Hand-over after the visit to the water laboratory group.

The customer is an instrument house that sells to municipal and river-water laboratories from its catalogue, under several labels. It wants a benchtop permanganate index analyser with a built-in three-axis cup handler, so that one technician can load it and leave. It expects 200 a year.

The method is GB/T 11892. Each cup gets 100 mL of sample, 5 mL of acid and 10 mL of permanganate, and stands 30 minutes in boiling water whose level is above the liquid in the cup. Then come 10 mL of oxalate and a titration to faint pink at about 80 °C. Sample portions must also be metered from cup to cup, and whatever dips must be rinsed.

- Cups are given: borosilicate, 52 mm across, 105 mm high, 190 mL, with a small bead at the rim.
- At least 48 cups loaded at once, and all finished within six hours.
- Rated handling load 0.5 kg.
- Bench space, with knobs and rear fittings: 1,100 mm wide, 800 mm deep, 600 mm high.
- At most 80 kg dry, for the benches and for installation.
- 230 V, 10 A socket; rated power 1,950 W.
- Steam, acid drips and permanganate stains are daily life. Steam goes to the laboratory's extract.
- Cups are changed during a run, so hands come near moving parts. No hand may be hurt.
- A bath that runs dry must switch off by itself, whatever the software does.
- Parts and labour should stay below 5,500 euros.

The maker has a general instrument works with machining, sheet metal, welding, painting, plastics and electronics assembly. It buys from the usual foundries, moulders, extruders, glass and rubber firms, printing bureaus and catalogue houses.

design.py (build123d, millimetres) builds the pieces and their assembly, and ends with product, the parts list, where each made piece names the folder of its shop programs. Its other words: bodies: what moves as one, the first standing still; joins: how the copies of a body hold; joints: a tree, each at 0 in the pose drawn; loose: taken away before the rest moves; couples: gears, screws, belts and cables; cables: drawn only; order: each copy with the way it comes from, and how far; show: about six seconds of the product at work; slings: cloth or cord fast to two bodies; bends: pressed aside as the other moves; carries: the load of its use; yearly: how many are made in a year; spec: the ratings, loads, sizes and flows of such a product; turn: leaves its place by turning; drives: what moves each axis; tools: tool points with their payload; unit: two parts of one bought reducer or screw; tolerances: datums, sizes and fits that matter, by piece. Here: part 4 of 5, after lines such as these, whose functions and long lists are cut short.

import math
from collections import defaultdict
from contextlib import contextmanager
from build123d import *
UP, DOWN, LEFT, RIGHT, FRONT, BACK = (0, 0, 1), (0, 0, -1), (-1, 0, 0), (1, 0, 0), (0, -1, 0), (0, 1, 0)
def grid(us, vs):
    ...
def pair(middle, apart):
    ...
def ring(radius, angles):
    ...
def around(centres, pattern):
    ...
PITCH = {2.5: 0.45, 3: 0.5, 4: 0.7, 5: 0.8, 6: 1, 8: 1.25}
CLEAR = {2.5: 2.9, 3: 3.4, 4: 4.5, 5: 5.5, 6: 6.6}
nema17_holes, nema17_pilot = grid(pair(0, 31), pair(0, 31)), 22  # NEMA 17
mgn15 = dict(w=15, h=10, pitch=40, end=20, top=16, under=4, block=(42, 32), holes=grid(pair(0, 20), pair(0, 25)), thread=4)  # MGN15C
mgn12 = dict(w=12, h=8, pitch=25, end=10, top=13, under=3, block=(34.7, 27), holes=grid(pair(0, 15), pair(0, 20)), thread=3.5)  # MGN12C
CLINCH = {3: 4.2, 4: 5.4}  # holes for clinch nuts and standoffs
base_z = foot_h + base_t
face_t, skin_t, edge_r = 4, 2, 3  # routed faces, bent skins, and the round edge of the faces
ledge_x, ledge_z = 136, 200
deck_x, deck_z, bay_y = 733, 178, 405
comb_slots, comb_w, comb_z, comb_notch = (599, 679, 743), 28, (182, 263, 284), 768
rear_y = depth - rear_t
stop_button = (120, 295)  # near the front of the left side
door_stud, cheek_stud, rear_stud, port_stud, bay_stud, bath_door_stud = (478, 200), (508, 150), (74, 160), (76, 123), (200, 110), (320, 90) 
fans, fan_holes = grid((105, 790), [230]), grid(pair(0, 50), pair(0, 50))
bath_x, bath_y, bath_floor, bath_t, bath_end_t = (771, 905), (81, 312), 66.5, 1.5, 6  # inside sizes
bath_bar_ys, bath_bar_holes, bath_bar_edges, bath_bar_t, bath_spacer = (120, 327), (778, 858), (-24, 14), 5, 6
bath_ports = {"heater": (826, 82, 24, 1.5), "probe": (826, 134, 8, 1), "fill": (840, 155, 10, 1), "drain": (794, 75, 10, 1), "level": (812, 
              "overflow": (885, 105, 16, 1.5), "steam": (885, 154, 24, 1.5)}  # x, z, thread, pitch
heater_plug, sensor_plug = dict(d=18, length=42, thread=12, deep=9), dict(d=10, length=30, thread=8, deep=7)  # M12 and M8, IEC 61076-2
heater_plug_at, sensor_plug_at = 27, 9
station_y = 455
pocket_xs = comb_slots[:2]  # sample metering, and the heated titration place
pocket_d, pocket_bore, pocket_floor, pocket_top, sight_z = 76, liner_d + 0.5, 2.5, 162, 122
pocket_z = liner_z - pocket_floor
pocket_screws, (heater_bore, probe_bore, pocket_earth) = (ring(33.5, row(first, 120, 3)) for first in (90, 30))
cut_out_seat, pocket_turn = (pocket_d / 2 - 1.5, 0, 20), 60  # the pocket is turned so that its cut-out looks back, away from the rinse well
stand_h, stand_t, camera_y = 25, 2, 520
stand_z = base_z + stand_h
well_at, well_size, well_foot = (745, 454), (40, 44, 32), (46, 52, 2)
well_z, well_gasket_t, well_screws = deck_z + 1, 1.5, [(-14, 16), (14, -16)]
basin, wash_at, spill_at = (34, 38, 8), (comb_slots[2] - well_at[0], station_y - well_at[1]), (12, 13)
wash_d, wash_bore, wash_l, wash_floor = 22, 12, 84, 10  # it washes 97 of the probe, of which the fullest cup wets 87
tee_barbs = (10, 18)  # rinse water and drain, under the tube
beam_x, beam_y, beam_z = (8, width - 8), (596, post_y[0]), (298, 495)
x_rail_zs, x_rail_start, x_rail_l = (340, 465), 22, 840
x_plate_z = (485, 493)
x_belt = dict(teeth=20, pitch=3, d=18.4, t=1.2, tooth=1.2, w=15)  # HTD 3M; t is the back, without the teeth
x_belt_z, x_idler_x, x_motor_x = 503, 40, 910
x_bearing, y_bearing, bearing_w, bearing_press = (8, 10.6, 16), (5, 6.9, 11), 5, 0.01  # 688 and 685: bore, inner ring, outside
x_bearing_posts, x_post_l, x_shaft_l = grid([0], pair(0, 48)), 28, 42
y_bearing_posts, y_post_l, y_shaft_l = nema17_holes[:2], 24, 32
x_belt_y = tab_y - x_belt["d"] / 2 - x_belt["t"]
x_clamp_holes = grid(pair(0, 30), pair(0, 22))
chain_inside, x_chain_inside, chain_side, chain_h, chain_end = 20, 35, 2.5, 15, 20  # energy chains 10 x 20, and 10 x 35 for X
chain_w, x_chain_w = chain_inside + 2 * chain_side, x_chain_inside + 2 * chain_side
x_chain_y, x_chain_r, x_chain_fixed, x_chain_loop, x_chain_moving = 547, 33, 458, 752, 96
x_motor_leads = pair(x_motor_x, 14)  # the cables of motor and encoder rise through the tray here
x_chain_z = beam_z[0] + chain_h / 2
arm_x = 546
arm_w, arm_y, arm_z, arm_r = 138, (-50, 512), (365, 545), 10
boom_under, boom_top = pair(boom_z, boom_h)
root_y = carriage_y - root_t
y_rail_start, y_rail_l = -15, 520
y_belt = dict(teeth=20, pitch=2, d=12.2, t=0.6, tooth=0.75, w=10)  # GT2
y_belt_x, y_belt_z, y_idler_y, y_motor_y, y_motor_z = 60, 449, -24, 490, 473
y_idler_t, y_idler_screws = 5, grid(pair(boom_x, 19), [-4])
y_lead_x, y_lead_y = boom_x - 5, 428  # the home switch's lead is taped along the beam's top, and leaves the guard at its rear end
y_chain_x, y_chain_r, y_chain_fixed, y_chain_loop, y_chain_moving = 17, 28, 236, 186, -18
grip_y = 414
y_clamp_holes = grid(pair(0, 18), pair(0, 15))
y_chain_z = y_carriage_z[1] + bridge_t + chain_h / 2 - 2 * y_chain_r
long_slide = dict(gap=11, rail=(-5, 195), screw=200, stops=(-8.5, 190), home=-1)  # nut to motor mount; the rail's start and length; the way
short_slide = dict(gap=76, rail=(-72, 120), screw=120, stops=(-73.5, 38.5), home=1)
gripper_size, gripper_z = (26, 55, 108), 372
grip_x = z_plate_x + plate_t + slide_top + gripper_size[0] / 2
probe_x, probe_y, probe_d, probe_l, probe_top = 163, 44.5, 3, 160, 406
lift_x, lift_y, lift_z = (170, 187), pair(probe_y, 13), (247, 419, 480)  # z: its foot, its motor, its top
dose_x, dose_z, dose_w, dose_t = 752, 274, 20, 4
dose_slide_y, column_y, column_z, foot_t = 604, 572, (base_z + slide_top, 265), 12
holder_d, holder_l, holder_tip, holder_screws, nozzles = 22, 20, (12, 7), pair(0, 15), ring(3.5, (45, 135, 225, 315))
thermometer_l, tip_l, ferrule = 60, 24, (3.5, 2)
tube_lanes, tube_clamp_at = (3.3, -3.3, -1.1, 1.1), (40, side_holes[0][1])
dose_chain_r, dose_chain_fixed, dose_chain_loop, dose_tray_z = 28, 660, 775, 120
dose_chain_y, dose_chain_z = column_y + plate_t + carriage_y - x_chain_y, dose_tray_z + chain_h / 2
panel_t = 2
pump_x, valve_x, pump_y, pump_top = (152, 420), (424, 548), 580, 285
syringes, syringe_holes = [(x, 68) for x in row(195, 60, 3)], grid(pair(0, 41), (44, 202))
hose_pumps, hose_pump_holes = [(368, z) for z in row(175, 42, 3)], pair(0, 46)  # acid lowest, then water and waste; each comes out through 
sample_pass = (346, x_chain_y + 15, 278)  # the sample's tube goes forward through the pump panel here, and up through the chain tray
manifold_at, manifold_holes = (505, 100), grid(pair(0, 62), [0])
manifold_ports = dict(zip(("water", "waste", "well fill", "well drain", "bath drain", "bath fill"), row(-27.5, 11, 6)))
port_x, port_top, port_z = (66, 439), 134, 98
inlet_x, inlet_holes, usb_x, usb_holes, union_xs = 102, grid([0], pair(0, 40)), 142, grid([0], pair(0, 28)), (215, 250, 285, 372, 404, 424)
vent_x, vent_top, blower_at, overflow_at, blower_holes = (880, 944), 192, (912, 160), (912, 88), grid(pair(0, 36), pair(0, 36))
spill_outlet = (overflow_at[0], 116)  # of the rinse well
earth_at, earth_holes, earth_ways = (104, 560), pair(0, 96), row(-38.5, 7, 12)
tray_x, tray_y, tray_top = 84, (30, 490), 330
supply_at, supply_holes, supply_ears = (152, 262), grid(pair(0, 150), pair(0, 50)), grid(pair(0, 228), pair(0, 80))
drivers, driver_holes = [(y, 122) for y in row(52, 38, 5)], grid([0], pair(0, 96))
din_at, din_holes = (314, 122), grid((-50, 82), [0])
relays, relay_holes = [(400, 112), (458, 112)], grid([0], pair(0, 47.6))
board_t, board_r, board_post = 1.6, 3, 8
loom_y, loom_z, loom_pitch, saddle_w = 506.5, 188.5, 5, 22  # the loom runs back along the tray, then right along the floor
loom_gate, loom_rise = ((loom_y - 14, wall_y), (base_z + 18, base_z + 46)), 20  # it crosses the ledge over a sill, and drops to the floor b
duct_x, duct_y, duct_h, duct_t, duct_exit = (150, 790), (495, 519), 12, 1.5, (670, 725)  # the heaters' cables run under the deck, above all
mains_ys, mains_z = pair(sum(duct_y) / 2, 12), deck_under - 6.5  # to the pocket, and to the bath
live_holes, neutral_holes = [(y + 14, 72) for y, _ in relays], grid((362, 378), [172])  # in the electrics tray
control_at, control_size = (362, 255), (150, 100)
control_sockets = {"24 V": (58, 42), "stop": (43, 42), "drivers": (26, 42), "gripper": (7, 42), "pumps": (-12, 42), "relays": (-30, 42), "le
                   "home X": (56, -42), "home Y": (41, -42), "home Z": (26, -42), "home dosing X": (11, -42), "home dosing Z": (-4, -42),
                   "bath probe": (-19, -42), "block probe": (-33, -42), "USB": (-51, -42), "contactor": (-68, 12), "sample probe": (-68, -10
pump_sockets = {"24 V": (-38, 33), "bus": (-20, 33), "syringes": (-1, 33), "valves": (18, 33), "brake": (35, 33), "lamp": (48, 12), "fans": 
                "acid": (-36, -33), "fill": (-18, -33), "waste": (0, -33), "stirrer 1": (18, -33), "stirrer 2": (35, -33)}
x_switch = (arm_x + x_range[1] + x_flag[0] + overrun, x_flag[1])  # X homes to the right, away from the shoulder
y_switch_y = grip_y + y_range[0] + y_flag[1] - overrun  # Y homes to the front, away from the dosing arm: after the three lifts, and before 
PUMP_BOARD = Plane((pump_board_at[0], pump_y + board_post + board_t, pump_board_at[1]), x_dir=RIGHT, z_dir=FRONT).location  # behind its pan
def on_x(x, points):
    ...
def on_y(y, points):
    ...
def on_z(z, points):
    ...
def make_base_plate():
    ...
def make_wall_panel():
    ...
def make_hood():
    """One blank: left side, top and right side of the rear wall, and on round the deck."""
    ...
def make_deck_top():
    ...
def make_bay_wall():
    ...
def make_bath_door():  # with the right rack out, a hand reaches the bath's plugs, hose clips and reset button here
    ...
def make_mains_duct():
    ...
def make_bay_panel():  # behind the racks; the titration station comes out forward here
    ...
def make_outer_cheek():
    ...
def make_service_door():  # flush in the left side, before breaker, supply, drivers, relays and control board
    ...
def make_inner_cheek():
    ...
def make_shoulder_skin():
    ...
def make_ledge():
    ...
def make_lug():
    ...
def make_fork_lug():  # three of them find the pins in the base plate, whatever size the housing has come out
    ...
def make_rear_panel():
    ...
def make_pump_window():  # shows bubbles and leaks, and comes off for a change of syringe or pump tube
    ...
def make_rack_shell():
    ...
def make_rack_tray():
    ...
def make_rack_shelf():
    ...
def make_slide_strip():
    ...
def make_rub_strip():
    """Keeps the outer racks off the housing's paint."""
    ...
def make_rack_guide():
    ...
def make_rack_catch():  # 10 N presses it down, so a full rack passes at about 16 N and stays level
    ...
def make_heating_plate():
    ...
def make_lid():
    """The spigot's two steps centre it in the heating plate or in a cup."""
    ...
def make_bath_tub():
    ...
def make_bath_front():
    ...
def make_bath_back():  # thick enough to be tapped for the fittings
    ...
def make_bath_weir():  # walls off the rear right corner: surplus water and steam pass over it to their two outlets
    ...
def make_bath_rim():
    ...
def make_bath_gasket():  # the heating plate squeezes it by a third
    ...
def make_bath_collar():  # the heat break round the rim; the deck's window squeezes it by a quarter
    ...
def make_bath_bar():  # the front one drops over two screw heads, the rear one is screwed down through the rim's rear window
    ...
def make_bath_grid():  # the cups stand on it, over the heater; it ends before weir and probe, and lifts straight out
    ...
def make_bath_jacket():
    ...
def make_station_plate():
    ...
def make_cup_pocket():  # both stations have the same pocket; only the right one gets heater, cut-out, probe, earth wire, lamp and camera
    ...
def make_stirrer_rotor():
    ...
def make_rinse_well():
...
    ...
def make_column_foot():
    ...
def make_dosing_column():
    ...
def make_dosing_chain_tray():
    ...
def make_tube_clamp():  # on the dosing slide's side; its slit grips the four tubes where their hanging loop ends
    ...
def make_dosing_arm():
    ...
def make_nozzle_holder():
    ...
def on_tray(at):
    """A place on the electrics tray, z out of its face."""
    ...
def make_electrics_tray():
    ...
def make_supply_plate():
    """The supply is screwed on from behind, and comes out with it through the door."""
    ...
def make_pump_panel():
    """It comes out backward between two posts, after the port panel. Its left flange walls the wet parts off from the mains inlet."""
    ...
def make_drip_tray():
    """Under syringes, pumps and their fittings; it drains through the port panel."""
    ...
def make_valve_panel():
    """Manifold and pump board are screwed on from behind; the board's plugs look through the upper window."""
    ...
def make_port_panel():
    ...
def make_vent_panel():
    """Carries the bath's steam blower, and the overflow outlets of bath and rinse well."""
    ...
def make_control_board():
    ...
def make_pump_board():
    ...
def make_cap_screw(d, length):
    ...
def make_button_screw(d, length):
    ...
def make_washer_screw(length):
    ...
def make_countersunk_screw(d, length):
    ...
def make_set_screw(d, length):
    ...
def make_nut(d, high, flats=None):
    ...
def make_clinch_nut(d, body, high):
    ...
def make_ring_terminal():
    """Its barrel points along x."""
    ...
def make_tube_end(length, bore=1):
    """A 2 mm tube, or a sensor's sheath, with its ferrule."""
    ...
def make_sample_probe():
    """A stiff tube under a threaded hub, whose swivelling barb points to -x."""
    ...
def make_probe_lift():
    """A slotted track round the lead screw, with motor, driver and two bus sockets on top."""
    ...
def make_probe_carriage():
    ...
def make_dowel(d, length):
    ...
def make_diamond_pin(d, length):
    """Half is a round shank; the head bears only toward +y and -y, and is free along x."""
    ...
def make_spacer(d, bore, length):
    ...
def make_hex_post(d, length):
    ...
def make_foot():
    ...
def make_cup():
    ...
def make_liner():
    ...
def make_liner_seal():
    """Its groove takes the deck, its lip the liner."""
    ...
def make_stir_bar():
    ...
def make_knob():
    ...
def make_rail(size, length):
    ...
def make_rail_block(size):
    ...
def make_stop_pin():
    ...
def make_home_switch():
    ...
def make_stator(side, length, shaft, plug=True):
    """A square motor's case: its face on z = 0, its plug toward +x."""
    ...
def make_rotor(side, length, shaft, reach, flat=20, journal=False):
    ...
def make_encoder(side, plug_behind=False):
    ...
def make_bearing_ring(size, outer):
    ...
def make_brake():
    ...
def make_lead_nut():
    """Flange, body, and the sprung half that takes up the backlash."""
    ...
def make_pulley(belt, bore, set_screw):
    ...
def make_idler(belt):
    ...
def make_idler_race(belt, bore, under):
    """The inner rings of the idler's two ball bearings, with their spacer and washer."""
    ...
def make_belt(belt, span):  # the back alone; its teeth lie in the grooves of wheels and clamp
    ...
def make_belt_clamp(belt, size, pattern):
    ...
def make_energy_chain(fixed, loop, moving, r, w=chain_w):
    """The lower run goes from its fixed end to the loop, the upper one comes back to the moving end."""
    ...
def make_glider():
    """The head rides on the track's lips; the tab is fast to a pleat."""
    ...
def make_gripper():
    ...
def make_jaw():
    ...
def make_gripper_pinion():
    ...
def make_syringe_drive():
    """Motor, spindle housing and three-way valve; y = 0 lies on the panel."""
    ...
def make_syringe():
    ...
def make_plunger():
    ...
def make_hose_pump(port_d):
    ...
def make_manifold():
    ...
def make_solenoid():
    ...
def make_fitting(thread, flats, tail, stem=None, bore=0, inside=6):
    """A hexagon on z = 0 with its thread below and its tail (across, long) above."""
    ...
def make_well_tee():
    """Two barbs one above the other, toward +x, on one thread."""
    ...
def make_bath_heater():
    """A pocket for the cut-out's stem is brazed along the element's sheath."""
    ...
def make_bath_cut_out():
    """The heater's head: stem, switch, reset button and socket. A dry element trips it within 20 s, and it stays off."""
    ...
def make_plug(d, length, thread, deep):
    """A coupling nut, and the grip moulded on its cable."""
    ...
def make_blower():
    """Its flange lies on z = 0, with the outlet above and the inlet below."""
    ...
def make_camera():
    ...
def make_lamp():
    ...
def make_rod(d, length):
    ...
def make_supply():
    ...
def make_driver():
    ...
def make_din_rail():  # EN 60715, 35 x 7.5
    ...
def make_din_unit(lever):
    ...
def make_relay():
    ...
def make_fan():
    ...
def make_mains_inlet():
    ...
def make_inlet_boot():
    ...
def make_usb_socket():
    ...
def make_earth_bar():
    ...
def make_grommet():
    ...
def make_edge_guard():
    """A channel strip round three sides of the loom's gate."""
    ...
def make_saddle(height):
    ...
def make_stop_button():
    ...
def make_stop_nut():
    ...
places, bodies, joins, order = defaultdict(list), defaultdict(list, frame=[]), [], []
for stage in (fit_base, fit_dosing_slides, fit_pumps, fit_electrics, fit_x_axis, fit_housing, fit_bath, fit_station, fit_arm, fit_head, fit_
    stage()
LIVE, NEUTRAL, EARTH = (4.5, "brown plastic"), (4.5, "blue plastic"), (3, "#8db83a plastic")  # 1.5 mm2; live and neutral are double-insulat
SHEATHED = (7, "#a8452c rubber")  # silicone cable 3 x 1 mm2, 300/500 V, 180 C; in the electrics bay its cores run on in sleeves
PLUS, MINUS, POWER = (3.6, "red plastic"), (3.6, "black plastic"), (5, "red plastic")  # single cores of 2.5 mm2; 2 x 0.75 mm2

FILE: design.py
MOTOR, BUS, TWIN, THIN, FINE = (4, "black rubber"), (4, "grey plastic"), (3.6, "black plastic"), (2.5, "grey plastic"), (2, "grey plastic")  # two to six cores
SCREENED, ENCODER = (5, "black rubber"), (5.5, "grey plastic")  # chain cables: 4 x 0.34 mm2; 3 x 2 x 0.14 mm2
TUBE, FINE_TUBE, SOFT_TUBE = (3.2, "white plastic"), (2, "white plastic"), (3.2, "#e6dcc0 rubber")  # FEP, in ferrule fittings; lined elastomer, for the chains
HOSE, SPILL_HOSE, OVERFLOW_HOSE, STEAM_HOSE = ((d, "#e6dcc0 rubber") for d in (6, 12, 16, 24))  # silicone, on barbs of 4, 8, 12 and 19
# Side by side in the X chain, from its middle: 29.2 of its 35. The last five go on through the Y chain: 16.2 of its 20
arm_lanes = {"Y encoder": -11.5, "Y motor": -5.8, "home Y": -1.8, "Z motor": 1.7, "gripper": 5.9, "home Z": 9.3, "brake": 12, "sample": sample_pass[1] - x_chain_y}


def lead_along(kind, *way):
    """A cable through corners, bent to three diameters (or to a fourth number). A body's name hands the corners after it to that body."""
    corners, body = [], "frame"
    for item in way:
        if isinstance(item, str):
            body = item
        else:
            x, y, z, r = (*item, 3 * kind[0])[:4]
            corners.append((body, Vector(x, y, z), r))
    corners[0], corners[-1] = (*corners[0][:2], 0), (*corners[-1][:2], 0)
    through = []
    for (body, a, leave), (next_body, b, arrive) in zip(corners, corners[1:]):
        way, straight = (b - a).normalized(), (b - a).length - leave - arrive
        if straight > 1:
            through += [(body, a + way * leave, way), (next_body, b - way * arrive, way)]
        elif straight > -3 or not leave or not arrive:
            through.append((next_body, b - (b - a) * (arrive / (leave + arrive)), way))  # a still shorter leg is swept round in one curve
    return {"d": kind[0], "finish": kind[1], "through": [[body, [round(v, 2) for v in at], [round(v, 4) for v in way]] for body, at, way in through]}


def steps(start, *moves):
    """Corners from a start: each move gives the new x, y or z."""
    corners = [tuple(start)]
    for axis, value in zip(moves[::2], moves[1::2]):
        corners.append(tuple(value if a == axis else v for a, v in zip("xyz", corners[-1])))
    return corners


def lane(column, level):
    """A place in the loom: x and z along the tray, y and z along the floor."""
    return 31 + loom_pitch * column, loom_z + loom_pitch * (level - 1.5), loom_y + loom_pitch * (level - 1.5), base_z + loom_pitch * (column - 3.2)


def by_floor(start, column, level, *moves):
    x, z, y, low = lane(column, level)
    return steps(start, *(("x", x) if start[0] != x else ()), "z", z, "y", y, "z", low + loom_rise, "x", ledge_x + 14) + steps((ledge_x + 46, y, low), "x", *moves)


def by_tray(start, column, level, *moves):
    x, z, _, _ = lane(column, level)
    return steps(start, *(("x", x) if start[0] != x else ()), "z", z, "y", *moves)


def control(name):
    return tuple((on_tray(control_at) * Pos(*control_sockets[name], board_post - panel_t + board_t)).position)


def pump_board(name, shift=0):
    return tuple((PUMP_BOARD * Pos(shift, 0) * Pos(*pump_sockets[name], board_t)).position)


def driver(k, x, side=1):
    """Motor terminals above, supply and bus below."""
    return x, drivers[k][0] + 8.5, drivers[k][1] + 50 * side


def supply(k):
    return tray_x - panel_t - 22, supply_at[0] + 100, supply_at[1] - 38 + 9.5 * k


def din(y, x, side):
    return x, din_at[0] + y, din_at[1] + 41 * side


def relay(k, y, side):
    return tray_x - 26, relays[k][0] + 14 * y, relays[k][1] + 22 * side


def port(name, reach):
    return bath_ports[name][0], bath_y[1] + bath_end_t + reach, bath_ports[name][1]


def to_x_motor(k, z):
    """Up through the chain tray to the plug under the encoder."""
    x, pin, plug_z = x_motor_leads[k], pair(x_motor_x, 8)[k], x_plate_z[0] - 82
    return on_y(x_belt_y, [(x, z), (x, plug_z - 70), (pin, plug_z - 30), (pin, plug_z)])


def in_arm(name):
    return y_chain_x + 7 - arm_lanes[name]


def x_chain(name):
    """Through the chain in the wall, and under the beam to its left side; the rear lanes lie low, under the root flange."""
    y = x_chain_y + arm_lanes[name]
    r = x_chain_r - (1.2 if y > root_y else 0)
    top = x_chain_z + 2 * r
    return [(x_chain_loop + x_chain_r, y, x_chain_z, r), (x_chain_loop + x_chain_r, y, top, r), "arm", (arm_x + in_arm(name), y, top)]


def y_chain(name):
    """Up into the chain in the arm, and through it to the head."""
    x, low, top = arm_x + in_arm(name), x_chain_z + 2 * x_chain_r, y_chain_z + 2 * y_chain_r
    return [(x, y_chain_fixed + 90, low), (x, y_chain_fixed + 30, y_chain_z), (x, y_chain_loop - y_chain_r, y_chain_z, y_chain_r),
            (x, y_chain_loop - y_chain_r, top, y_chain_r), "head", (x, grip_y - 8, top)]


def to_arm(start, column, level, name):
    return by_tray(start, column, level, x_chain_y + arm_lanes[name], "z", x_chain_z) + x_chain(name)


def on_arm(name, y, *moves):
    return steps((arm_x + in_arm(name), y, x_chain_z + 2 * x_chain_r), *moves)


def on_head(*corners):
    return [(arm_x + x, grip_y + y, *rest) for x, y, *rest in corners]


def to_head(name, z, *moves):
    return y_chain(name) + on_head(*steps((in_arm(name), -8, z), "x", 60, *moves))


def dosing_chain(across):
    """Along the tray and through the chain behind the dosing column."""
    x, y = dose_chain_loop + dose_chain_r, dose_chain_y + across
    return [(x, y, dose_chain_z, dose_chain_r), (x, y, dose_chain_top, dose_chain_r), "dosing carriage"]


def nozzle_lane(k):
    return dose_chain_y + 4 + tube_lanes[k]


def from_pumps(k):
    """Under the pump board to the dosing chain."""
    z = tube_z + tube_lanes[k]
    return [(426, 610, z), (436, 604.5, z), (520, 604.5, z, 15), (580, nozzle_lane(k), dose_chain_z, 15)]


def to_nozzle(k):
    """Through the chain; then a loop beside the column, which sinks by half the arm's dip; through the clamp, along the arm and into the holder."""
    (u, v), s = nozzles[k], tube_lanes[k]
    x, y, (clamp_x, clamp_y), over = dose_x + s, nozzle_lane(k), (dose_x - tube_clamp_at[0], column_y - tube_clamp_at[1] + s), dose_z + 7
    down, up = (clamp_x - 3 - s, column_y + 8), (clamp_x, clamp_y)
    return [*dosing_chain(y - dose_chain_y), (down[0], y, dose_chain_top, 11), (*down, dose_chain_top, 11), (*down, 146 + 1.5 * s, 21), (*up, 146 + 1.5 * s, 21),
            "dosing arm", (*up, dose_z - 26, 2), (*up, over, 12), (x, clamp_y, over, 12), (x, 495, over, 12),
            (dose_x + u, station_y + v + 14, 292), (dose_x + u, station_y + v, 292), (dose_x + u, station_y + v, dose_z)]


def valve(k, side):
    return syringes[k][0] + 14 * side, pump_y + 20, syringes[k][1] + 192


def barb(k, side):
    return hose_pumps[k][0] + 22, pump_y + panel_t + 12, hose_pumps[k][1] + 9 * side


def union(k):
    return union_xs[k], rear_y - (14 if k < 4 else 20), port_z


def manifold(name):
    return manifold_at[0] + manifold_ports[name], pump_y + panel_t + 8, manifold_at[1] + 20


def to_manifold(name, y):
    """Left under the deck, and back through the valve panel."""
    x, back, _ = manifold(name)
    return [(x, y, hose_z), (x, back, hose_z), manifold(name)]


def from_well(k, name, y):
    return steps((comb_slots[2], station_y + 16, well_z - wash_l - tee_barbs[k]), "y", y, "z", hose_z) + to_manifold(name, y)


def heater_cores(k, x):
    """From relay k, breaker and earth bar, behind the electrics tray to where the sheath begins."""
    end, (live_y, live_z), (neutral_y, neutral_z), terminal = sheath[k], live_holes[k], neutral_holes[1 - k], din(10, 56 + 6 * k, 1)
    return [(LIVE, *steps((relay_lug_x, *relay(k, 1, -1)[1:]), "z", live_z, "x", x, "z", mains_z, "y", end[1]), end),
            (NEUTRAL, terminal, (*terminal[:2], neutral_z, 9), *steps((terminal[0], neutral_y, neutral_z), "x", x, "y", end[1]), end),
            (EARTH, *steps(earth(4 + k), "z", mains_z - 5 - 5 * k, "y", end[1]), end)]


dose_chain_top, tube_z, hose_z, relay_lug_x = dose_chain_z + 2 * dose_chain_r, 145, bath_ports["fill"][1], tray_x - 28.2
inlet = lambda k: (inlet_x + 7 * k, rear_y - 40, port_z)
earth = lambda k: (earth_at[0] + earth_ways[k], earth_at[1], base_z + 11)
din_front = lambda y: (tray_x - 50, din_at[0] + y, din_at[1] + 32)
sheath = on_x(ledge_x - 8, grid(mains_ys[::-1], [mains_z]))  # of the bath's cable, and of the pocket's
heater_at, probe_at, cut_out_at = around([(pocket_xs[1], station_y)], [heater_bore, probe_bore, *ring(cut_out_seat[0] + 10, [pocket_turn])])
cut_out_z, pocket_earth_at = pocket_z + cut_out_seat[2], (station_y + pocket_earth[1], pocket_z - 2.1)
spill_barb, = around([well_at], [spill_at])

# Rails
#   230 V, 8.5 A: inlet with switch, fuse and filter > breaker > supply, and > contactor > relay 1 > cut-out > bath heater, relay 2 > cut-out > pocket heater.
#   Mains lies in no loom with low-voltage leads. In the wet room it runs only in sheathed cables, in a duct of its own under the deck, and ends in sealed heads.
#   Earth: inlet > bar on the base plate > both doors, housing, supply, rear, port and bay panels, heated pocket and bath, each by a wire of its own; and 0 V, which makes the 24 V a PELV.
#   24 V logic, 1 A, always on: supply > control board > home switches, level sensor, relay inputs, and the contactor's coil through the stop button.
#   Relay 1's input returns through the level sensor, so a dry bath or an unplugged sensor stops the heater whatever the program does.
#   24 V drives, 11 A at most: supply > contactor > fuse block, plus and 0 V in 2.5 mm2; from there a 5 A fuse and a cable of its own to each of five stepper drivers (4 A) and the pump board (3.5 A).
#   The contactor's poles: this rail, the heaters, the feed of gripper and probe lift, and its own hold. The stop button or the control board drops it, and it stays off until the board is told to start it again.
#   5 V, 0.3 A from the computer: USB hub > camera.
# Loads
#   X motor 3 A and X encoder, with a cable each: driver 1. Y motor 1.7 A and Y encoder, with a cable each: driver 2. Z motor 1.5 A: driver 3. Dosing motors 1 A: drivers 4 and 5.
#   Drivers, probe lift 0.3 A, gripper 0.5 A, pump board and syringe pumps listen on RS-485 from the control board, which also reads five home switches, three Pt100 and the level.
#   The pump board switches the Z brake (it closes when the rail drops), three hose pumps, two valves and two stirrers, and feeds lamp, fans and steam blower.
cables = [lead_along(*run) for run in [
    # Mains
    (LIVE, *steps(inlet(-1), "y", 577, "x", 37, "y", 545, "z", 66, "y", din_at[0] + 28, "z", din_at[1] - 41)),
    (NEUTRAL, *steps(inlet(0), "y", 571, "x", 42.5, "y", 540, "z", 62, "y", din_at[0] + 10, "z", din_at[1] - 41)),
    (LIVE, *steps(din_front(28), "x", 20.5, "z", supply(1)[2], "y", supply(1)[1]), supply(1)),
    (NEUTRAL, *steps(din_front(10), "x", 20.5, "z", supply(0)[2], "y", supply(0)[1]), supply(0)),
    (LIVE, *steps(din(28, 75, 1), "z", 176.5, "y", din_at[0] - 10, "z", din_at[1] + 41)),
    (LIVE, *steps(din(-10, relay_lug_x, -1), "z", 67, "y", relay(0, -1, -1)[1], "z", relay(0, -1, -1)[2])),
    (LIVE, *steps(relay(0, -1, -1), "x", 44, "y", relay(1, -1, -1)[1]), relay(1, -1, -1)),
    *heater_cores(0, 104), *heater_cores(1, 112),
    (SHEATHED, *steps(sheath[0], "x", bath_ports["heater"][0], "y", 440, "z", bath_ports["heater"][1]), port("heater", heater_plug_at + heater_plug["length"])),
    (SHEATHED, sheath[1], (duct_exit[0] + 6, mains_ys[0], mains_z, 12), (709, 489, mains_z), (709, 489, 138, 8), (*cut_out_at, cut_out_z + 7.5)),
    (SHEATHED, (*cut_out_at, cut_out_z - 7.5), (*cut_out_at, pocket_z - 5.5, 18), (heater_at[0] - 0.7, heater_at[1] + 2.9, pocket_z - 5.5)),
    # Earth
    (EARTH, *steps(inlet(1), "y", earth_at[1] + 8), (*earth(6)[:2], 85), earth(6)),
    (EARTH, *steps(earth(0), "z", 78, "x", 16, "y", door_stud[0], "z", 150), (face_t + 2.1, door_stud[0], 170), (face_t + 2.1, door_stud[0], door_stud[1] - 16)),
    (EARTH, *steps(earth(1), "z", 83, "x", 20, "y", cheek_stud[0], "z", 102), (face_t + 2.1, cheek_stud[0], 122), (face_t + 2.1, cheek_stud[0], cheek_stud[1] - 16)),
    *[(EARTH, *steps(earth(k), "z", z, "x", x, "z", supply(k)[2], "y", supply(k)[1] + 17), (42, *supply(k)[1:]), supply(k)) for k, z, x in ((2, 88, 24), (3, 120, 27.5))],
    (EARTH, *steps(earth(7), "z", rear_stud[1], "y", rear_y - 2.1, "x", rear_stud[0] + 16)),
    (EARTH, *steps(earth(8), "z", 126, "y", rear_y - 6), (port_stud[0] + 16, rear_y - panel_t - 2.1, port_stud[1])),
    (EARTH, *steps(earth(9), "z", bay_stud[1], "y", 527, "x", bay_stud[0] + 35, "y", bay_y + skin_t + 2.1, "x", bay_stud[0] + 16)),
    (EARTH, *steps(earth(10), "z", 104, "y", 532, "x", 156, "y", 486, "z", lane(4, 0)[3], "x", 175), *steps((190, *lane(4, 0)[2:]), "x", deck_x + 12, "y", 425),
     *steps((deck_x + face_t + 2.1, 365, bath_door_stud[1]), "y", bath_door_stud[0] + 16)),
    (EARTH, (cut_out_at[0] + 6.5, cut_out_at[1] - 3.75, cut_out_z), (723, 483, cut_out_z), (723, *pocket_earth_at), (pocket_xs[1] + 16, *pocket_earth_at)),
    # 24 V, the stop circuit and the bus
    (POWER, *steps(supply(8), "x", 44), (44, *control("24 V")[1:]), control("24 V")),
    (PLUS, *steps(supply(6), "x", 13, "y", din_front(-28)[1], "z", din_front(-28)[2]), din_front(-28)),
    (PLUS, *steps(din(-28, 52, -1), "z", 62, "y", din_at[0] - 52, "z", din_at[1] - 41)),
    (MINUS, *steps(supply(4), "x", 42), *steps((42, supply(4)[1] - 10, 242), "z", 200), (68, din_at[0] - 66, 180), din(-66, 68, 1)),
    *[(POWER, *steps(din(-66, 46 + 6 * k, -1), "z", 57, "y", driver(k, 0)[1], "z", driver(k, 0, -1)[2])) for k in range(5)],
    (POWER, *by_floor(din(-48, lane(7, 3)[0], 1), 7, 3, pump_board("24 V")[0], "y", 542, "z", pump_board("24 V")[2], "y", pump_board("24 V")[1])),
    *[(THIN, *steps(driver(k, 33 + 4 * (k % 2), -1), "z", 58, "y", driver(k + 1, 0)[1], "z", driver(k, 0, -1)[2])) for k in range(4)],
    (THIN, *steps(control("drivers"), "x", 7.5, "z", 205, "y", 235, "z", 58, "x", 41, "y", driver(4, 0)[1], "z", driver(4, 0, -1)[2])),
    (BUS, *steps(control("stop"), "x", 52, "z", 334, "y", stop_button[0], "x", 28, "z", stop_button[1] + 10.5)),
    (BUS, *steps(control("contactor"), "x", 50, "y", din_at[0] - 19, "z", 225), (72, din_at[0] - 19, 196), din(-19, 72, 1)),
    (THIN, *steps(control("relays"), "x", 20, "z", 150, "y", relay(0, 1, 1)[1], "z", relay(0, 1, 1)[2], "x", tray_x - 26)),
    (THIN, *steps(relay(0, -1, 1), "x", 44, "z", 156, "y", relay(1, -1, 1)[1], "z", relay(1, -1, 1)[2], "x", tray_x - 26)),
    (BUS, *by_floor(control("pumps"), 6, 3, pump_board("bus")[0], "y", 545, "z", pump_board("bus")[2], "y", pump_board("bus")[1])),
    (BUS, *by_tray(control("USB"), 3, 0, 590, "z", 140, "x", usb_x, "z", port_z + 4, "y", rear_y - 22)),
    # Fixed motors and sensors
    (SCREENED, *by_floor(driver(0, lane(7, 2)[0]), 7, 2, 862, "y", x_belt_y, "z", 230), *to_x_motor(0, 230)),
    (ENCODER, *by_floor(driver(0, lane(5, 2)[0]), 5, 2, 870, "y", x_belt_y, "z", 222), *to_x_motor(1, 222)),
    (MOTOR, *by_floor(driver(3, lane(6, 2)[0]), 6, 2, 845, "y", 550, "z", 118, "y", 616, "z", 84)),
    (THIN, *by_floor(control("home X"), 5, 1, 854, "y", 545, "z", 278, "x", x_switch[0], "y", beam_y[0] - 3, "z", x_switch[1] - 12.5)),
    (THIN, *by_floor(control("home dosing X"), 4, 2, dose_x + 14, "y", 555), (dose_x + 14, 562, base_z + 1.5), (dose_x + 14, 570.5, base_z + 1.5)),
    (THIN, *by_floor(control("bath probe"), 6, 1, 778, "y", 410, "z", bath_ports["probe"][1], "x", bath_ports["probe"][0], "y", port("probe", sensor_plug_at + sensor_plug["length"])[1])),
    (THIN, *by_floor(control("block probe"), 7, 0, probe_at[0], "y", probe_at[1], "z", pocket_z)),
    (THIN, *by_floor(control("level"), 5, 0, bath_ports["level"][0], "y", 420, "z", bath_ports["level"][1], "y", port("level", sensor_plug_at + sensor_plug["length"])[1])),
    (BUS, *steps((pocket_xs[1] - 16, camera_y - 5, sight_z), "x", 170), (usb_x, 535, sight_z), (usb_x, 580, port_z - 4), (usb_x, rear_y - 22, port_z - 4)),
    # To the dosing column, through its chain
    (MOTOR, *by_floor(driver(4, lane(5, 3)[0]), 5, 3, 551, "y", dose_chain_y - 7.5, "z", dose_chain_z), *dosing_chain(-7.5),
     *steps((dose_x - 24, dose_chain_y - 7.5, dose_chain_top), "z", 215, "x", dose_x + 42, "y", 550, "z", 99.5, "x", dose_x + 15)),
    (THIN, *by_floor(control("home dosing Z"), 4, 3, 555, "y", dose_chain_y - 3.5, "z", dose_chain_z), *dosing_chain(-3.5),
     *steps((dose_x - 28, dose_chain_y - 3.5, dose_chain_top), "z", 274, "y", 567, "z", 249)),
    (FINE, *by_floor(control("sample probe"), 4, 1, 558, "y", nozzle_lane(0), "z", dose_chain_z), *to_nozzle(0)),
    # To the arm and the head, through the chains
    (ENCODER, *to_arm(driver(1, lane(2, 3)[0]), 2, 3, "Y encoder"), (*on_arm("Y encoder", 496)[0], 12), (*on_arm("Y motor", 472)[0], 8), *on_arm("Y motor", 447, "z", 410),
     *steps((arm_x + 16, y_motor_y - 5, 455), "z", y_motor_z + 50, "x", arm_x + y_belt_x - 27)),
    (SCREENED, *to_arm(driver(1, lane(1, 3)[0]), 1, 3, "Y motor"), *on_arm("Y motor", y_motor_y + 4, "z", 440),
     *steps((arm_x + 18, y_motor_y + 4, 472), "z", y_motor_z + 36.5, "x", arm_x + y_belt_x - 27)),
    (THIN, *to_arm(control("home Y"), 0, 2, "home Y"), *on_arm("home Y", y_lead_y, "z", boom_top + 1.5, "x", arm_x + y_lead_x, "y", y_switch_y + 3)),
    (MOTOR, *to_arm(driver(2, lane(2, 2)[0]), 2, 2, "Z motor"), *to_head("Z motor", 503), *on_head(*steps((80, -29, 495.5), "x", 119, "y", -15))),
    (BUS, *to_arm(control("gripper"), 1, 1, "gripper"), *to_head("gripper", 508), *on_head(*steps((80, -26, 504), "x", lift_x[1] - 4, "y", probe_y, "z", lift_z[2]))),
    (BUS, "head", *on_head(*steps((lift_x[0] + 4, probe_y, lift_z[2]), "z", 496, "y", -46, "x", 124, "z", 340, "x", grip_x)),
     "slide", *on_head(*steps((grip_x, -46, gripper_z + gripper_size[2] - 12), "y", -31.5))),
    (THIN, *to_arm(control("home Z"), 0, 0, "home Z"), *to_head("home Z", 513, "y", -20, "x", 150, "y", 44, "x", 124, "z", 386, "y", 30.3, "x", 101),
     *on_head((101, 26.3, 396), (101, 26.3, 409))),
    (THIN, *steps(pump_board("brake"), "y", x_chain_y + arm_lanes["brake"], "z", 283, "x", 44, "z", x_chain_z), *x_chain("brake"), *to_head("brake", 518, "y", -24, "x", 119, "y", -7)),
    # From the pump board
    (BUS, *steps(pump_board("syringes"), "y", 555, "z", 289, "x", 349, "z", 80, "x", syringes[2][0] + 21)),
    *[(BUS, *steps((x + 21, 555, 80), "x", x + 39)) for x, _ in syringes[:2]],
    *[(TWIN, *steps(pump_board("valves", side * 2), "y", 553, "z", 162, "y", 596), (manifold_at[0] + 18 * side, 610, 162), (manifold_at[0] + 18 * side, 610, manifold_at[1] + 10)) for side in (-1, 1)],
    *[(TWIN, *steps(pump_board(name), "y", 566 - 5 * k, "z", 150 - 3.7 * k, "x", 420 - 5 * k, "z", hose_pumps[k][1], "x", hose_pumps[0][0] + 13.8))
      for k, name in enumerate(("acid", "fill", "waste"))],
    *[(TWIN, *steps(pump_board(f"stirrer {k + 1}", 5 * k), "y", 548, "z", 92, "y", 415, "z", 61 + 4 * k, "x", x, "y", station_y - 27)) for k, x in enumerate(pocket_xs)],
    (THIN, *steps(pump_board("lamp"), "y", 548), (541, 542, 200), *steps((541, 542, 130), "y", 410, "x", pocket_xs[1] - 20), (pocket_xs[1] - 12, 410, sight_z, 4), (pocket_xs[1], 410, sight_z, 4),
     (pocket_xs[1], station_y - pocket_d / 2 - 3, sight_z)),
    (TWIN, *steps(pump_board("fans", 2), "y", 566, "z", 291, "y", 631, "x", fans[1][0] - 45, "z", fans[1][1], "x", fans[1][0] - 30)),
    (TWIN, *steps(pump_board("fans"), "y", 572, "x", 557, "z", 290, "y", 587, "x", blower_at[0], "z", 230), (blower_at[0], 618, 200), (blower_at[0], 618, blower_at[1] + 21)),
    (TWIN, *steps(pump_board("fans", -2), "y", 560, "z", 293, "y", 588, "x", 148, "y", 631, "z", fans[0][1], "x", fans[0][0] + 30)),
    # Permanganate, oxalate and acid to the nozzles. The sample syringe meters through the probe, from the cup at the metering place to the next or to waste,
    # and flushes it with water from the well
    *[(TUBE, *steps(union(k), "y", 613, "z", 122), (valve(k, -1)[0] - 12, 613, 135), (valve(k, -1)[0] - 12, valve(k, -1)[1], 160), (valve(k, -1)[0] - 12, *valve(k, -1)[1:]), valve(k, -1)) for k in range(3)],
    *[(FINE_TUBE, *steps(valve(k, 1), "x", valve(k, 1)[0] + 10, "z", 230), (valve(k, 1)[0] + 10, 610, 200), (valve(k, 1)[0] + 10, 610, tube_z + tube_lanes[nozzle]),
       *from_pumps(nozzle), *to_nozzle(nozzle)) for k, nozzle in enumerate((2, 3))],
    (SOFT_TUBE, *steps(valve(2, 1), "x", sample_pass[0], "z", sample_pass[2], "y", sample_pass[1], "z", x_chain_z), *x_chain("sample"),
     *to_head("sample", 523, "y", -28, "x", 156, "y", probe_y, "x", 117), *on_head((117, probe_y, 325, 15), (147, probe_y, 325, 15)),
     "probe", *on_head((147, probe_y, probe_top + 9, 9), (probe_x - 7, probe_y, probe_top + 9))),
    (TUBE, *steps(union(3), "y", 606), (400, 590, 108), (400, *barb(0, -1)[1:]), barb(0, -1)),
    (FINE_TUBE, *steps(barb(0, 1), "x", 397, "y", 610, "z", tube_z + tube_lanes[1]), *from_pumps(1), *to_nozzle(1)),
    # One valve sends pure water to the bath or the rinse well, the other lets the waste pump empty either. A spring clip, which the fingers open, holds each hose on its barb
    (HOSE, *steps(union(4), "y", 600), (408, *barb(1, -1)[1:]), barb(1, -1)),
    (HOSE, barb(1, 1), (415, *barb(1, 1)[1:], 8), (manifold("water")[0], 599, barb(1, 1)[2]), (*manifold("water")[:2], 145), manifold("water")),
    (HOSE, *steps(port("fill", 20), "y", 519), *to_manifold("bath fill", 519)),
    (HOSE, *steps(port("drain", 20), "y", 450, "z", hose_z, "y", 512), *to_manifold("bath drain", 512)),
    (HOSE, *from_well(0, "well fill", 498)),
    (HOSE, *from_well(1, "well drain", 505)),
    (HOSE, manifold("waste"), (*manifold("waste")[:2], 145), (manifold("waste")[0], 599, 180), (manifold("waste")[0], 599, barb(2, 1)[2]), (415, *barb(2, 1)[1:], 8), barb(2, 1)),
    (HOSE, barb(2, -1), (union(5)[0], 602, barb(2, -1)[2]), (union(5)[0], 600, port_z), union(5)),
    (SPILL_HOSE, (*spill_barb, well_z - 22), (*spill_barb, 127, 30), (spill_outlet[0], 560, spill_outlet[1] + 1), (spill_outlet[0], rear_y - 24, spill_outlet[1])),
    # From behind the weir the overflow falls to its outlet; the steam rises to the blower and on to the room's extract, and its condensate runs back
    (OVERFLOW_HOSE, port("overflow", 26), (*port("overflow", 110), 30), (overflow_at[0], 560, overflow_at[1], 30), (overflow_at[0], rear_y - 30, overflow_at[1])),
    (STEAM_HOSE, port("steam", 28), (*port("steam", 90), 40), (blower_at[0], 530, blower_at[1], 40), (blower_at[0], rear_y - panel_t - 52, blower_at[1])),
]]


def copies(piece, shape):
    return [place * shape for place in places[piece]]


if __name__ == "__main__":
    assembly = Compound(children=[
        *copies("Base plate", make_base_plate()),  # Base plate
        *copies("Foot", make_foot()),  # Foot
        *copies("Rack guide", make_rack_guide()),  # Rack guide
        *copies("Rack catch", make_rack_catch()),  # Rack catch
        *copies("Slide strip", make_slide_strip()),  # Slide strip
        *copies("Wire saddle", make_saddle(saddle_w)),  # Wire saddle
        *copies("Rail 12x195", make_rail(mgn12, long_slide["rail"][1])),  # Rail 12x195
        *copies("Block 12x195", make_rail_block(mgn12)),  # Block 12x195
        *copies("Stop pin", make_stop_pin()),  # Stop pin
        *copies("Home switch", make_home_switch()),  # Home switch
        *copies("Nut slide", make_nut_slide()),  # Nut slide
        *copies("Dosing X motor nut", make_lead_nut()),  # Dosing X motor nut
        *copies("Motor mount", make_motor_mount()),  # Motor mount
        *copies("Dosing X motor stator", make_stator(42, 34, 8)),  # Dosing X motor stator
        *copies("Dosing X motor rotor", make_rotor(42, 34, 8, long_slide["screw"], flat=0)),  # Dosing X motor rotor
        *copies("Column foot", make_column_foot()),  # Column foot
        *copies("Dosing column", make_dosing_column()),  # Dosing column
        *copies("Dosing chain tray", make_dosing_chain_tray()),  # Dosing chain tray
        *copies("Dosing chain", make_energy_chain(dose_chain_fixed, dose_chain_loop, dose_x - chain_end / 2, dose_chain_r)),  # Dosing chain
        *copies("Tube clamp", make_tube_clamp()),  # Tube clamp
        *copies("Rail 12x120", make_rail(mgn12, short_slide["rail"][1])),  # Rail 12x120
        *copies("Block 12x120", make_rail_block(mgn12)),  # Block 12x120
        *copies("Dosing Z motor nut", make_lead_nut()),  # Dosing Z motor nut
        *copies("Dosing Z motor stator", make_stator(42, 34, 8)),  # Dosing Z motor stator
        *copies("Dosing Z motor rotor", make_rotor(42, 34, 8, short_slide["screw"], flat=0)),  # Dosing Z motor rotor
        *copies("Bath spacer", make_spacer(12, CLEAR[4], bath_spacer)),  # Bath spacer
        *copies("Bath tub", make_bath_tub()),  # Bath tub
        *copies("Bath front", make_bath_front()),  # Bath front
        *copies("Bath back", make_bath_back()),  # Bath back
        *copies("Bath bar", make_bath_bar()),  # Bath bar
        *copies("Bath rim", make_bath_rim()),  # Bath rim
        *copies("Bath grid", make_bath_grid()),  # Bath grid
        *copies("Bath heater", make_bath_heater()),  # Bath heater
        *copies("Bath probe", make_fitting(8, 12, (8, 10), stem=(4, 25))),  # Bath probe
        *copies("Bath cut-out", make_bath_cut_out()),  # Bath cut-out
        *copies("Heater plug", make_plug(**heater_plug)),  # Heater plug
        *copies("Sensor plug", make_plug(**sensor_plug)),  # Sensor plug
        *copies("Bath door", make_bath_door()),  # Bath door
        *copies("Hose barb", make_fitting(10, 14, (4, 14), bore=2.5)),  # Hose barb
        *copies("Level sensor", make_fitting(10, 14, (8, 10), stem=(8, 12))),  # Level sensor
        *copies("Overflow barb", make_fitting(16, 19, (12, 20), bore=10)),  # Overflow barb
        *copies("Steam barb", make_fitting(24, 27, (19, 22), bore=16)),  # Steam barb
        *copies("Bath weir", make_bath_weir()),  # Bath weir
        *copies("Bath collar", make_bath_collar()),  # Bath collar
        *copies("Bath jacket", make_bath_jacket()),  # Bath jacket
        *copies("Bath gasket", make_bath_gasket()),  # Bath gasket
        *copies("Station plate", make_station_plate()),  # Station plate
        *copies("Grommet", make_grommet()),  # Grommet
        *copies("Camera", make_camera()),  # Camera
        *copies("Stirrer motor stator", make_stator(42, 20, 5)),  # Stirrer motor stator
        *copies("Stirrer motor rotor", make_rotor(42, 20, 5, 10.5)),  # Stirrer motor rotor
        *copies("Stirrer rotor", make_stirrer_rotor()),  # Stirrer rotor
        *copies("Magnet", make_rod(8, 4)),  # Magnet
        *copies("Pocket spacer", make_spacer(7, CLEAR[3], pocket_z - stand_z - stand_t)),  # Pocket spacer
        *copies("Cup pocket", make_cup_pocket()),  # Cup pocket
        *copies("Pocket liner", make_liner()),  # Pocket liner
        *copies("Liner seal", make_liner_seal()),  # Liner seal
        *copies("Pocket heater", make_rod(6, 48)),  # Pocket heater
        *copies("Pocket probe", make_rod(4, 25)),  # Pocket probe
        *copies("Lamp", make_lamp()),  # Lamp
        *copies("Pocket cut-out", make_fitting(4, 16, (15, 8), inside=4)),  # Pocket cut-out
        *copies("Ring terminal", make_ring_terminal()),  # Ring terminal
        *copies("Pump panel", make_pump_panel()),  # Pump panel
        *copies("Clinch nut M3", make_clinch_nut(3, 6.3, 1.5)),  # Clinch nut M3
        *copies("Syringe drive", make_syringe_drive()),  # Syringe drive
        *copies("Syringe", make_syringe()),  # Syringe
        *copies("Plunger", make_plunger()),  # Plunger
        *copies("Hose pump", make_hose_pump(4)),  # Hose pump
        *copies("Acid pump", make_hose_pump(8)),  # Acid pump
        *copies("Drip tray", make_drip_tray()),  # Drip tray
        *copies("Valve panel", make_valve_panel()),  # Valve panel
        *copies("Board standoff", make_spacer(CLINCH[3], 3, board_post)),  # Board standoff
        *copies("Pump board", make_pump_board()),  # Pump board
        *copies("Manifold", make_manifold()),  # Manifold
        *copies("Solenoid", make_solenoid()),  # Solenoid
        *copies("Port panel", make_port_panel()),  # Port panel
        *copies("Earth stud", make_rod(4, 10)),  # Earth stud
        *copies("Nut M4", make_nut(4, 3.2)),  # Nut M4
        *copies("Mains inlet", make_mains_inlet()),  # Mains inlet
        *copies("Inlet boot", make_inlet_boot()),  # Inlet boot
        *copies("USB socket", make_usb_socket()),  # USB socket
        *copies("Bulkhead union", make_fitting(10, 14, (9, 6), stem=(8, 14), bore=1.6, inside=8)),  # Bulkhead union
        *copies("Bulkhead barb", make_fitting(10, 14, (4, 6), stem=(4, 20), bore=2.5, inside=8)),  # Bulkhead barb
        *copies("Bulkhead nut", make_nut(10, 5, 16)),  # Bulkhead nut
        *copies("Vent panel", make_vent_panel()),  # Vent panel
        *copies("Steam blower", make_blower()),  # Steam blower
        *copies("Overflow outlet", make_fitting(16, 22, (12, 14), stem=(12, 30), bore=10, inside=12)),  # Overflow outlet
        *copies("Overflow nut", make_nut(16, 8, 24)),  # Overflow nut
        *copies("Spill outlet", make_fitting(10, 14, (8, 14), stem=(8, 24), bore=6, inside=8)),  # Spill outlet
        *copies("Earth bar", make_earth_bar()),  # Earth bar
        *copies("Electrics tray", make_electrics_tray()),  # Electrics tray
        *copies("Clinch nut M4", make_clinch_nut(4, 7.9, 2)),  # Clinch nut M4
        *copies("Control board", make_control_board()),  # Control board
        *copies("Wide saddle", make_saddle(56)),  # Wide saddle
        *copies("Supply plate", make_supply_plate()),  # Supply plate
        *copies("Power supply", make_supply()),  # Power supply
        *copies("Stepper driver", make_driver()),  # Stepper driver
        *copies("Heater relay", make_relay()),  # Heater relay
        *copies("DIN rail", make_din_rail()),  # DIN rail
        *copies("Contactor", make_din_unit(lever=False)),  # Contactor
        *copies("Breaker", make_din_unit(lever=True)),  # Breaker
        *copies("Fuse block", make_din_unit(lever=False)),  # Fuse block
        *copies("Beam plate", make_beam_plate()),  # Beam plate
        *copies("Rail 15x840", make_rail(mgn15, x_rail_l)),  # Rail 15x840
        *copies("Slot backing", make_slot_backing()),  # Slot backing
        *copies("Backing clamp", make_backing_clamp()),  # Backing clamp
        *copies("Block 15x840", make_rail_block(mgn15)),  # Block 15x840
        *copies("X carriage", make_x_carriage()),  # X carriage
        *copies("X chain shelf", make_x_chain_shelf()),  # X chain shelf
        *copies("X motor plate", make_x_motor_plate()),  # X motor plate
        *copies("X motor stator", make_stator(57, 56, 8, plug=False)),  # X motor stator
        *copies("X motor rotor", make_rotor(57, 56, 8, x_shaft_l, journal=True)),  # X motor rotor
        *copies("X encoder", make_encoder(57, plug_behind=True)),  # X encoder
        *copies("X pulley", make_pulley(x_belt, 8, 4)),  # X pulley
        *copies("X bearing post", make_spacer(10, CLEAR[4], x_post_l)),  # X bearing post
        *copies("X bearing plate", make_x_bearing_plate()),  # X bearing plate
        *copies("X bearing", make_bearing_ring(x_bearing, outer=True)),  # X bearing
        *copies("X bearing ring", make_bearing_ring(x_bearing, outer=False)),  # X bearing ring
        *copies("X idler plate", make_x_idler_plate()),  # X idler plate
        *copies("X idler race", make_idler_race(x_belt, 5.1, x_belt_z - 1.5 - x_plate_z[1])),  # X idler race
        *copies("X idler", make_idler(x_belt)),  # X idler
        *copies("Post", make_post()),  # Post
        *copies("Post tie", make_post_tie()),  # Post tie
        *copies("X belt guard", make_x_belt_guard()),  # X belt guard
        *copies("X belt", make_belt(x_belt, x_motor_x - x_idler_x)),  # X belt
        *copies("X belt clamp", make_belt_clamp(x_belt, (40, 29), x_clamp_holes)),  # X belt clamp
        *copies("X chain tray", make_x_chain_tray()),  # X chain tray
        *copies("X chain", make_energy_chain(x_chain_fixed, x_chain_loop, arm_x + x_chain_moving, x_chain_r, x_chain_w)),  # X chain
        *copies("Nut M3", make_nut(3, 2.4)),  # Nut M3
        *copies("Hood", make_hood()),  # Hood
        *copies("Wall panel", make_wall_panel()),  # Wall panel
        *copies("Deck top", make_deck_top()),  # Deck top
        *copies("Bay wall", make_bay_wall()),  # Bay wall
        *copies("Bay panel", make_bay_panel()),  # Bay panel
        *copies("Outer cheek", make_outer_cheek()),  # Outer cheek
        *copies("Shoulder skin", make_shoulder_skin()),  # Shoulder skin
        *copies("Ledge", make_ledge()),  # Ledge
        *copies("Inner cheek", make_inner_cheek()),  # Inner cheek
        *copies("Lug", make_lug()),  # Lug
        *copies("Fork lug", make_fork_lug()),  # Fork lug
        *copies("Mains duct", make_mains_duct()),  # Mains duct
        *copies("Edge guard", make_edge_guard()),  # Edge guard
        *copies("Rub strip", make_rub_strip()),  # Rub strip
        *copies("Rinse well", make_rinse_well()),  # Rinse well
        *copies("Well gasket", make_well_gasket()),  # Well gasket
        *copies("Wash tube", make_wash_tube()),  # Wash tube
        *copies("Well tee", make_well_tee()),  # Well tee
        *copies("Spill barb", make_fitting(10, 12, (8, 16), bore=6, inside=8)),  # Spill barb
        *copies("Well drain", make_fitting(6, 9, (4, 10), bore=2.5, inside=10)),  # Well drain
        *copies("Stop button", make_stop_button()),  # Stop button
        *copies("Stop nut", make_stop_nut()),  # Stop nut
        *copies("Y beam", make_y_beam()),  # Y beam
        *copies("Root flange", make_root_flange()),  # Root flange
        *copies("Diamond pin", make_diamond_pin(3, 12)),  # Diamond pin
        *copies("Rail 15x520", make_rail(mgn15, y_rail_l)),  # Rail 15x520
        *copies("Block 15x520", make_rail_block(mgn15)),  # Block 15x520
        *copies("Y motor stator", make_stator(42, 40, 5)),  # Y motor stator
        *copies("Y motor rotor", make_rotor(42, 40, 5, y_shaft_l, journal=True)),  # Y motor rotor
        *copies("Y encoder", make_encoder(42)),  # Y encoder
        *copies("Y pulley", make_pulley(y_belt, 5, 3)),  # Y pulley

        *copies("Y bearing post", make_spacer(7, CLEAR[3], y_post_l)),  # Y bearing post
        *copies("Y bearing plate", make_y_bearing_plate()),  # Y bearing plate
        *copies("Y bearing", make_bearing_ring(y_bearing, outer=True)),  # Y bearing
        *copies("Y bearing ring", make_bearing_ring(y_bearing, outer=False)),  # Y bearing ring
        *copies("Y motor bracket", make_y_motor_bracket()),  # Y motor bracket
        *copies("Y idler plate", make_y_idler_plate()),  # Y idler plate
        *copies("Y idler race", make_idler_race(y_belt, 4.1, y_belt_z - 1.5 - boom_top - y_idler_t)),  # Y idler race
        *copies("Y idler", make_idler(y_belt)),  # Y idler
        *copies("Y belt", make_belt(y_belt, y_motor_y - y_idler_y)),  # Y belt
        *copies("Y chain tray", make_y_chain_tray()),  # Y chain tray
        *copies("Cover post", make_hex_post(3, boom_under - arm_z[0] - skin_t)),  # Cover post
        *copies("Y belt clamp", make_belt_clamp(y_belt, (26, 21), y_clamp_holes)),  # Y belt clamp
        *copies("Y belt block", make_y_belt_block()),  # Y belt block
        *copies("Y carriage", make_y_carriage()),  # Y carriage
        *copies("Y belt guard", make_y_belt_guard()),  # Y belt guard
        *copies("Y chain bridge", make_y_chain_bridge()),  # Y chain bridge
        *copies("Y chain", make_energy_chain(-y_chain_fixed, -y_chain_loop, -grip_y - y_chain_moving, y_chain_r)),  # Y chain
        *copies("Z plate", make_z_plate()),  # Z plate
        *copies("Z motor nut", make_lead_nut()),  # Z motor nut
        *copies("Z motor stator", make_stator(42, 40, 8)),  # Z motor stator
        *copies("Z motor rotor", make_rotor(42, 40, 8, long_slide["screw"], flat=0)),  # Z motor rotor
        *copies("Z brake", make_brake()),  # Z brake
        *copies("Gripper", make_gripper()),  # Gripper
        *copies("Gripper pinion", make_gripper_pinion()),  # Gripper pinion
        *copies("Jaw", make_jaw()),  # Jaw
        *copies("Finger", make_finger()),  # Finger
        *copies("Finger pad", make_finger_pad()),  # Finger pad
        *copies("Probe bracket", make_probe_bracket()),  # Probe bracket
        *copies("Probe lift", make_probe_lift()),  # Probe lift
        *copies("Probe carriage", make_probe_carriage()),  # Probe carriage
        *copies("Z cover", make_z_cover()),  # Z cover
        *copies("Z cover lid", make_z_cover_lid()),  # Z cover lid
        *copies("Arm cover", make_arm_cover()),  # Arm cover
        *copies("Nose", make_nose()),  # Nose
        *copies("Curtain track", make_curtain_track()),  # Curtain track
        *copies("Glider", make_glider()),  # Glider
        *copies("Curtain", make_curtain()),  # Curtain
        *copies("Rear curtain", make_rear_curtain()),  # Rear curtain
        *copies("Curtain stay", make_curtain_stay()),  # Curtain stay
        *copies("Dosing arm", make_dosing_arm()),  # Dosing arm
        *copies("Nozzle holder", make_nozzle_holder()),  # Nozzle holder
        *copies("Sample probe", make_sample_probe()),  # Sample probe
        *copies("Sample thermometer", make_tube_end(thermometer_l, bore=0)),  # Sample thermometer
        *copies("Dosing tip", make_tube_end(tip_l)),  # Dosing tip
        *copies("Heating plate", make_heating_plate()),  # Heating plate
        *copies("Lid", make_lid()),  # Lid
        *copies("Knob", make_knob()),  # Knob
        *copies("Rear panel", make_rear_panel()),  # Rear panel
        *copies("Pump window", make_pump_window()),  # Pump window
        *copies("Fan", make_fan()),  # Fan
        *copies("Service door", make_service_door()),  # Service door
        *copies("Rack tray", make_rack_tray()),  # Rack tray
        *copies("Rack shelf", make_rack_shelf()),  # Rack shelf
        *copies("Rack shell", make_rack_shell()),  # Rack shell
        *copies("Cup", make_cup()),  # Cup
        *copies("Stir bar", make_stir_bar()),  # Stir bar
        *copies("Button screw M3x5", make_button_screw(3, 5)),  # Button screw M3x5
        *copies("Button screw M3x6", make_button_screw(3, 6)),  # Button screw M3x6
        *copies("Button screw M3x8", make_button_screw(3, 8)),  # Button screw M3x8
        *copies("Button screw M4x6", make_button_screw(4, 6)),  # Button screw M4x6
        *copies("Button screw M4x8", make_button_screw(4, 8)),  # Button screw M4x8
        *copies("Button screw M4x20", make_button_screw(4, 20)),  # Button screw M4x20
        *copies("Button screw M4x25", make_button_screw(4, 25)),  # Button screw M4x25
        *copies("Button screw M4x40", make_button_screw(4, 40)),  # Button screw M4x40
        *copies("Countersunk M3x10", make_countersunk_screw(3, 10)),  # Countersunk M3x10
        *copies("Countersunk M4x10", make_countersunk_screw(4, 10)),  # Countersunk M4x10
        *copies("Countersunk M4x16", make_countersunk_screw(4, 16)),  # Countersunk M4x16
        *copies("Pin 3x12", make_dowel(3, 12)),  # Pin 3x12
        *copies("Pin 4x12", make_dowel(4, 12)),  # Pin 4x12
        *copies("Pin 4x16", make_dowel(4, 16)),  # Pin 4x16
        *copies("Pin 4x20", make_dowel(4, 20)),  # Pin 4x20
        *copies("Pin 4x30", make_dowel(4, 30)),  # Pin 4x30
        *copies("Pin 6x16", make_dowel(6, 16)),  # Pin 6x16
        *copies("Screw M3x6", make_cap_screw(3, 6)),  # Screw M3x6
        *copies("Screw M3x8", make_cap_screw(3, 8)),  # Screw M3x8
        *copies("Screw M3x10", make_cap_screw(3, 10)),  # Screw M3x10
        *copies("Screw M3x12", make_cap_screw(3, 12)),  # Screw M3x12
        *copies("Screw M3x20", make_cap_screw(3, 20)),  # Screw M3x20
        *copies("Screw M3x25", make_cap_screw(3, 25)),  # Screw M3x25
        *copies("Screw M3x35", make_cap_screw(3, 35)),  # Screw M3x35
        *copies("Screw M4x8", make_cap_screw(4, 8)),  # Screw M4x8
        *copies("Screw M4x10", make_cap_screw(4, 10)),  # Screw M4x10
        *copies("Screw M4x12", make_cap_screw(4, 12)),  # Screw M4x12
        *copies("Screw M4x16", make_cap_screw(4, 16)),  # Screw M4x16
        *copies("Screw M4x20", make_cap_screw(4, 20)),  # Screw M4x20
        *copies("Screw M5x12", make_cap_screw(5, 12)),  # Screw M5x12
        *copies("Screw M5x16", make_cap_screw(5, 16)),  # Screw M5x16
        *copies("Screw M5x20", make_cap_screw(5, 20)),  # Screw M5x20
        *copies("Screw M5x35", make_cap_screw(5, 35)),  # Screw M5x35
        *copies("Screw M6x20", make_cap_screw(6, 20)),  # Screw M6x20
        *copies("Screw M6x25", make_cap_screw(6, 25)),  # Screw M6x25
        *copies("Set screw M3x5", make_set_screw(3, 5)),  # Set screw M3x5
        *copies("Set screw M3x10", make_set_screw(3, 10)),  # Set screw M3x10
        *copies("Set screw M4x6", make_set_screw(4, 6)),  # Set screw M4x6
        *copies("Washer screw M4x8", make_washer_screw(8)),  # Washer screw M4x8
        *copies("Washer screw M4x16", make_washer_screw(16)),  # Washer screw M4x16
        *copies("Washer screw M4x20", make_washer_screw(20)),  # Washer screw M4x20
    ])

# ======== Product

AL, AL_SHEET, GALVANISED = "aluminium 6061-T6", "aluminium 5052-H32", "galvanised steel DX51D"
WHITE, ANODISED, STAINLESS, BLACK = "white paint", "aluminium", "stainless steel", "black plastic"


def threads(d, points, way, length, pitch=None, male=False):
    return [{"male": male, "d": d, "pitch": pitch or PITCH[d], "from": list(p), "to": list(Vector(p) + Vector(way) * length)} for p in points]


def stud(d, length, pitch=None):
    return threads(d, [(0, 0, 0)], DOWN, length, pitch, male=True)


def coupling(plug, socket_at=0):
    """The thread in a plug's nut, or the one on its socket."""
    return threads(plug["thread"], [(0, 0, socket_at)], UP, plug["deep"], 1, male=socket_at > 0)


def made(material, finish, *names, **words):
    return {name: {"folder": name.lower().replace(" ", "_"), "material": material, "finish": finish, **words} for name in names}


def bought(name, material, finish, grams, tapped=None):
    return {"bought": name, "material": material, "finish": finish, "grams": grams, **({"threads": tapped} if tapped else {})}


def guide(size, length, rail_grams, block_grams):
    name = f"MGN{size['w']}C linear guide, {length} long"
    return {f"Rail {size['w']}x{length}": bought(name, "steel", "steel", rail_grams),
            f"Block {size['w']}x{length}": bought(name, "steel", "steel", block_grams, threads(3, on_z(size["top"], size["holes"]), DOWN, size["thread"]))}


def stepper(piece, name, grams, rotor_grams, large=False):
    tapped = None if large else threads(3, on_z(0, nema17_holes), DOWN, 5)
    return {piece + " stator": bought(name, "steel", "black paint", grams, tapped), piece + " rotor": bought(name, "steel", "steel", rotor_grams)}


def screw_stepper(piece, name, grams, rotor_grams):
    return {**stepper(piece, name, grams, rotor_grams), piece + " nut": bought(name, "brass", "brass", 16)}


X_MOTOR = "NEMA 23 closed-loop stepper motor 24 V 3 A 1.2 N m, with 1000-line encoder and a shaft 42 long, its end ground to 7.98"
Y_MOTOR = "NEMA 17 closed-loop stepper motor 24 V 1.7 A 0.5 N m, with 1000-line encoder and a shaft 32 long, its end ground to 4.98"
Z_MOTOR = "NEMA 17 stepper motor 24 V 1.5 A 0.4 N m with power-off brake, Tr8x8 lead screw 200 long and anti-backlash nut"
GRIPPER = "parallel gripper with servo motor 24 V 12 W, power-off brake and rack drive, 20 mm stroke, 20 N, RS-485"
SYRINGE = "syringe pump with stepper motor 24 V 15 W, 10 mL over 60 mm, with three-way valve, RS-485"
PROBE_LIFT = "miniature lead-screw track actuator with stepper motor 24 V 7 W, driver and home sensor, 150 mm stroke, 15 N, RS-485"
HEATER = "screw-in immersion heater 230 V 1500 W, M24x1.5, with bonded seal, manual-reset 135 C stem cut-out on its sheath, and sealed M12 power socket"
MANIFOLD = "PTFE manifold with two three-way solenoid valves 24 V 2.5 W"
STOP = "latching emergency stop button 22 mm, two NC contacts 24 V 6 A"
idler = lambda piece, name, grams: {piece: bought(name, "aluminium", ANODISED, grams), piece + " race": bought(name, "steel", "steel", 4)}
bearing = lambda piece, name, outer, inner: {piece: bought(name, "steel", "steel", outer), piece + " ring": bought(name, "steel", "steel", inner)}
STANDARD = {"Screw": "ISO4762", "Button screw": "ISO7380", "Countersunk": "ISO10642", "Set screw": "ISO4026", "Pin": "ISO2338"}

pieces = {
    **made(AL_SHEET, WHITE, "Wall panel", "Hood", "Deck top", "Bay wall", "Outer cheek", "Inner cheek", "Shoulder skin", "Ledge", "Lug", "Rear panel", "Service door",
           "Rack shell", "Rack tray", "Rack shelf", "Arm cover", "Nose", "Z cover", "Z cover lid", "Bay panel", "Fork lug", "Curtain stay", "Bath door", "Mains duct"),
    **made(AL_SHEET, "#cdbfa5 paint", "Slot backing", "Backing clamp"),
    **made(AL_SHEET, ANODISED, "X belt guard", "Y belt guard", "X chain tray", "Vent panel", "Probe bracket"),
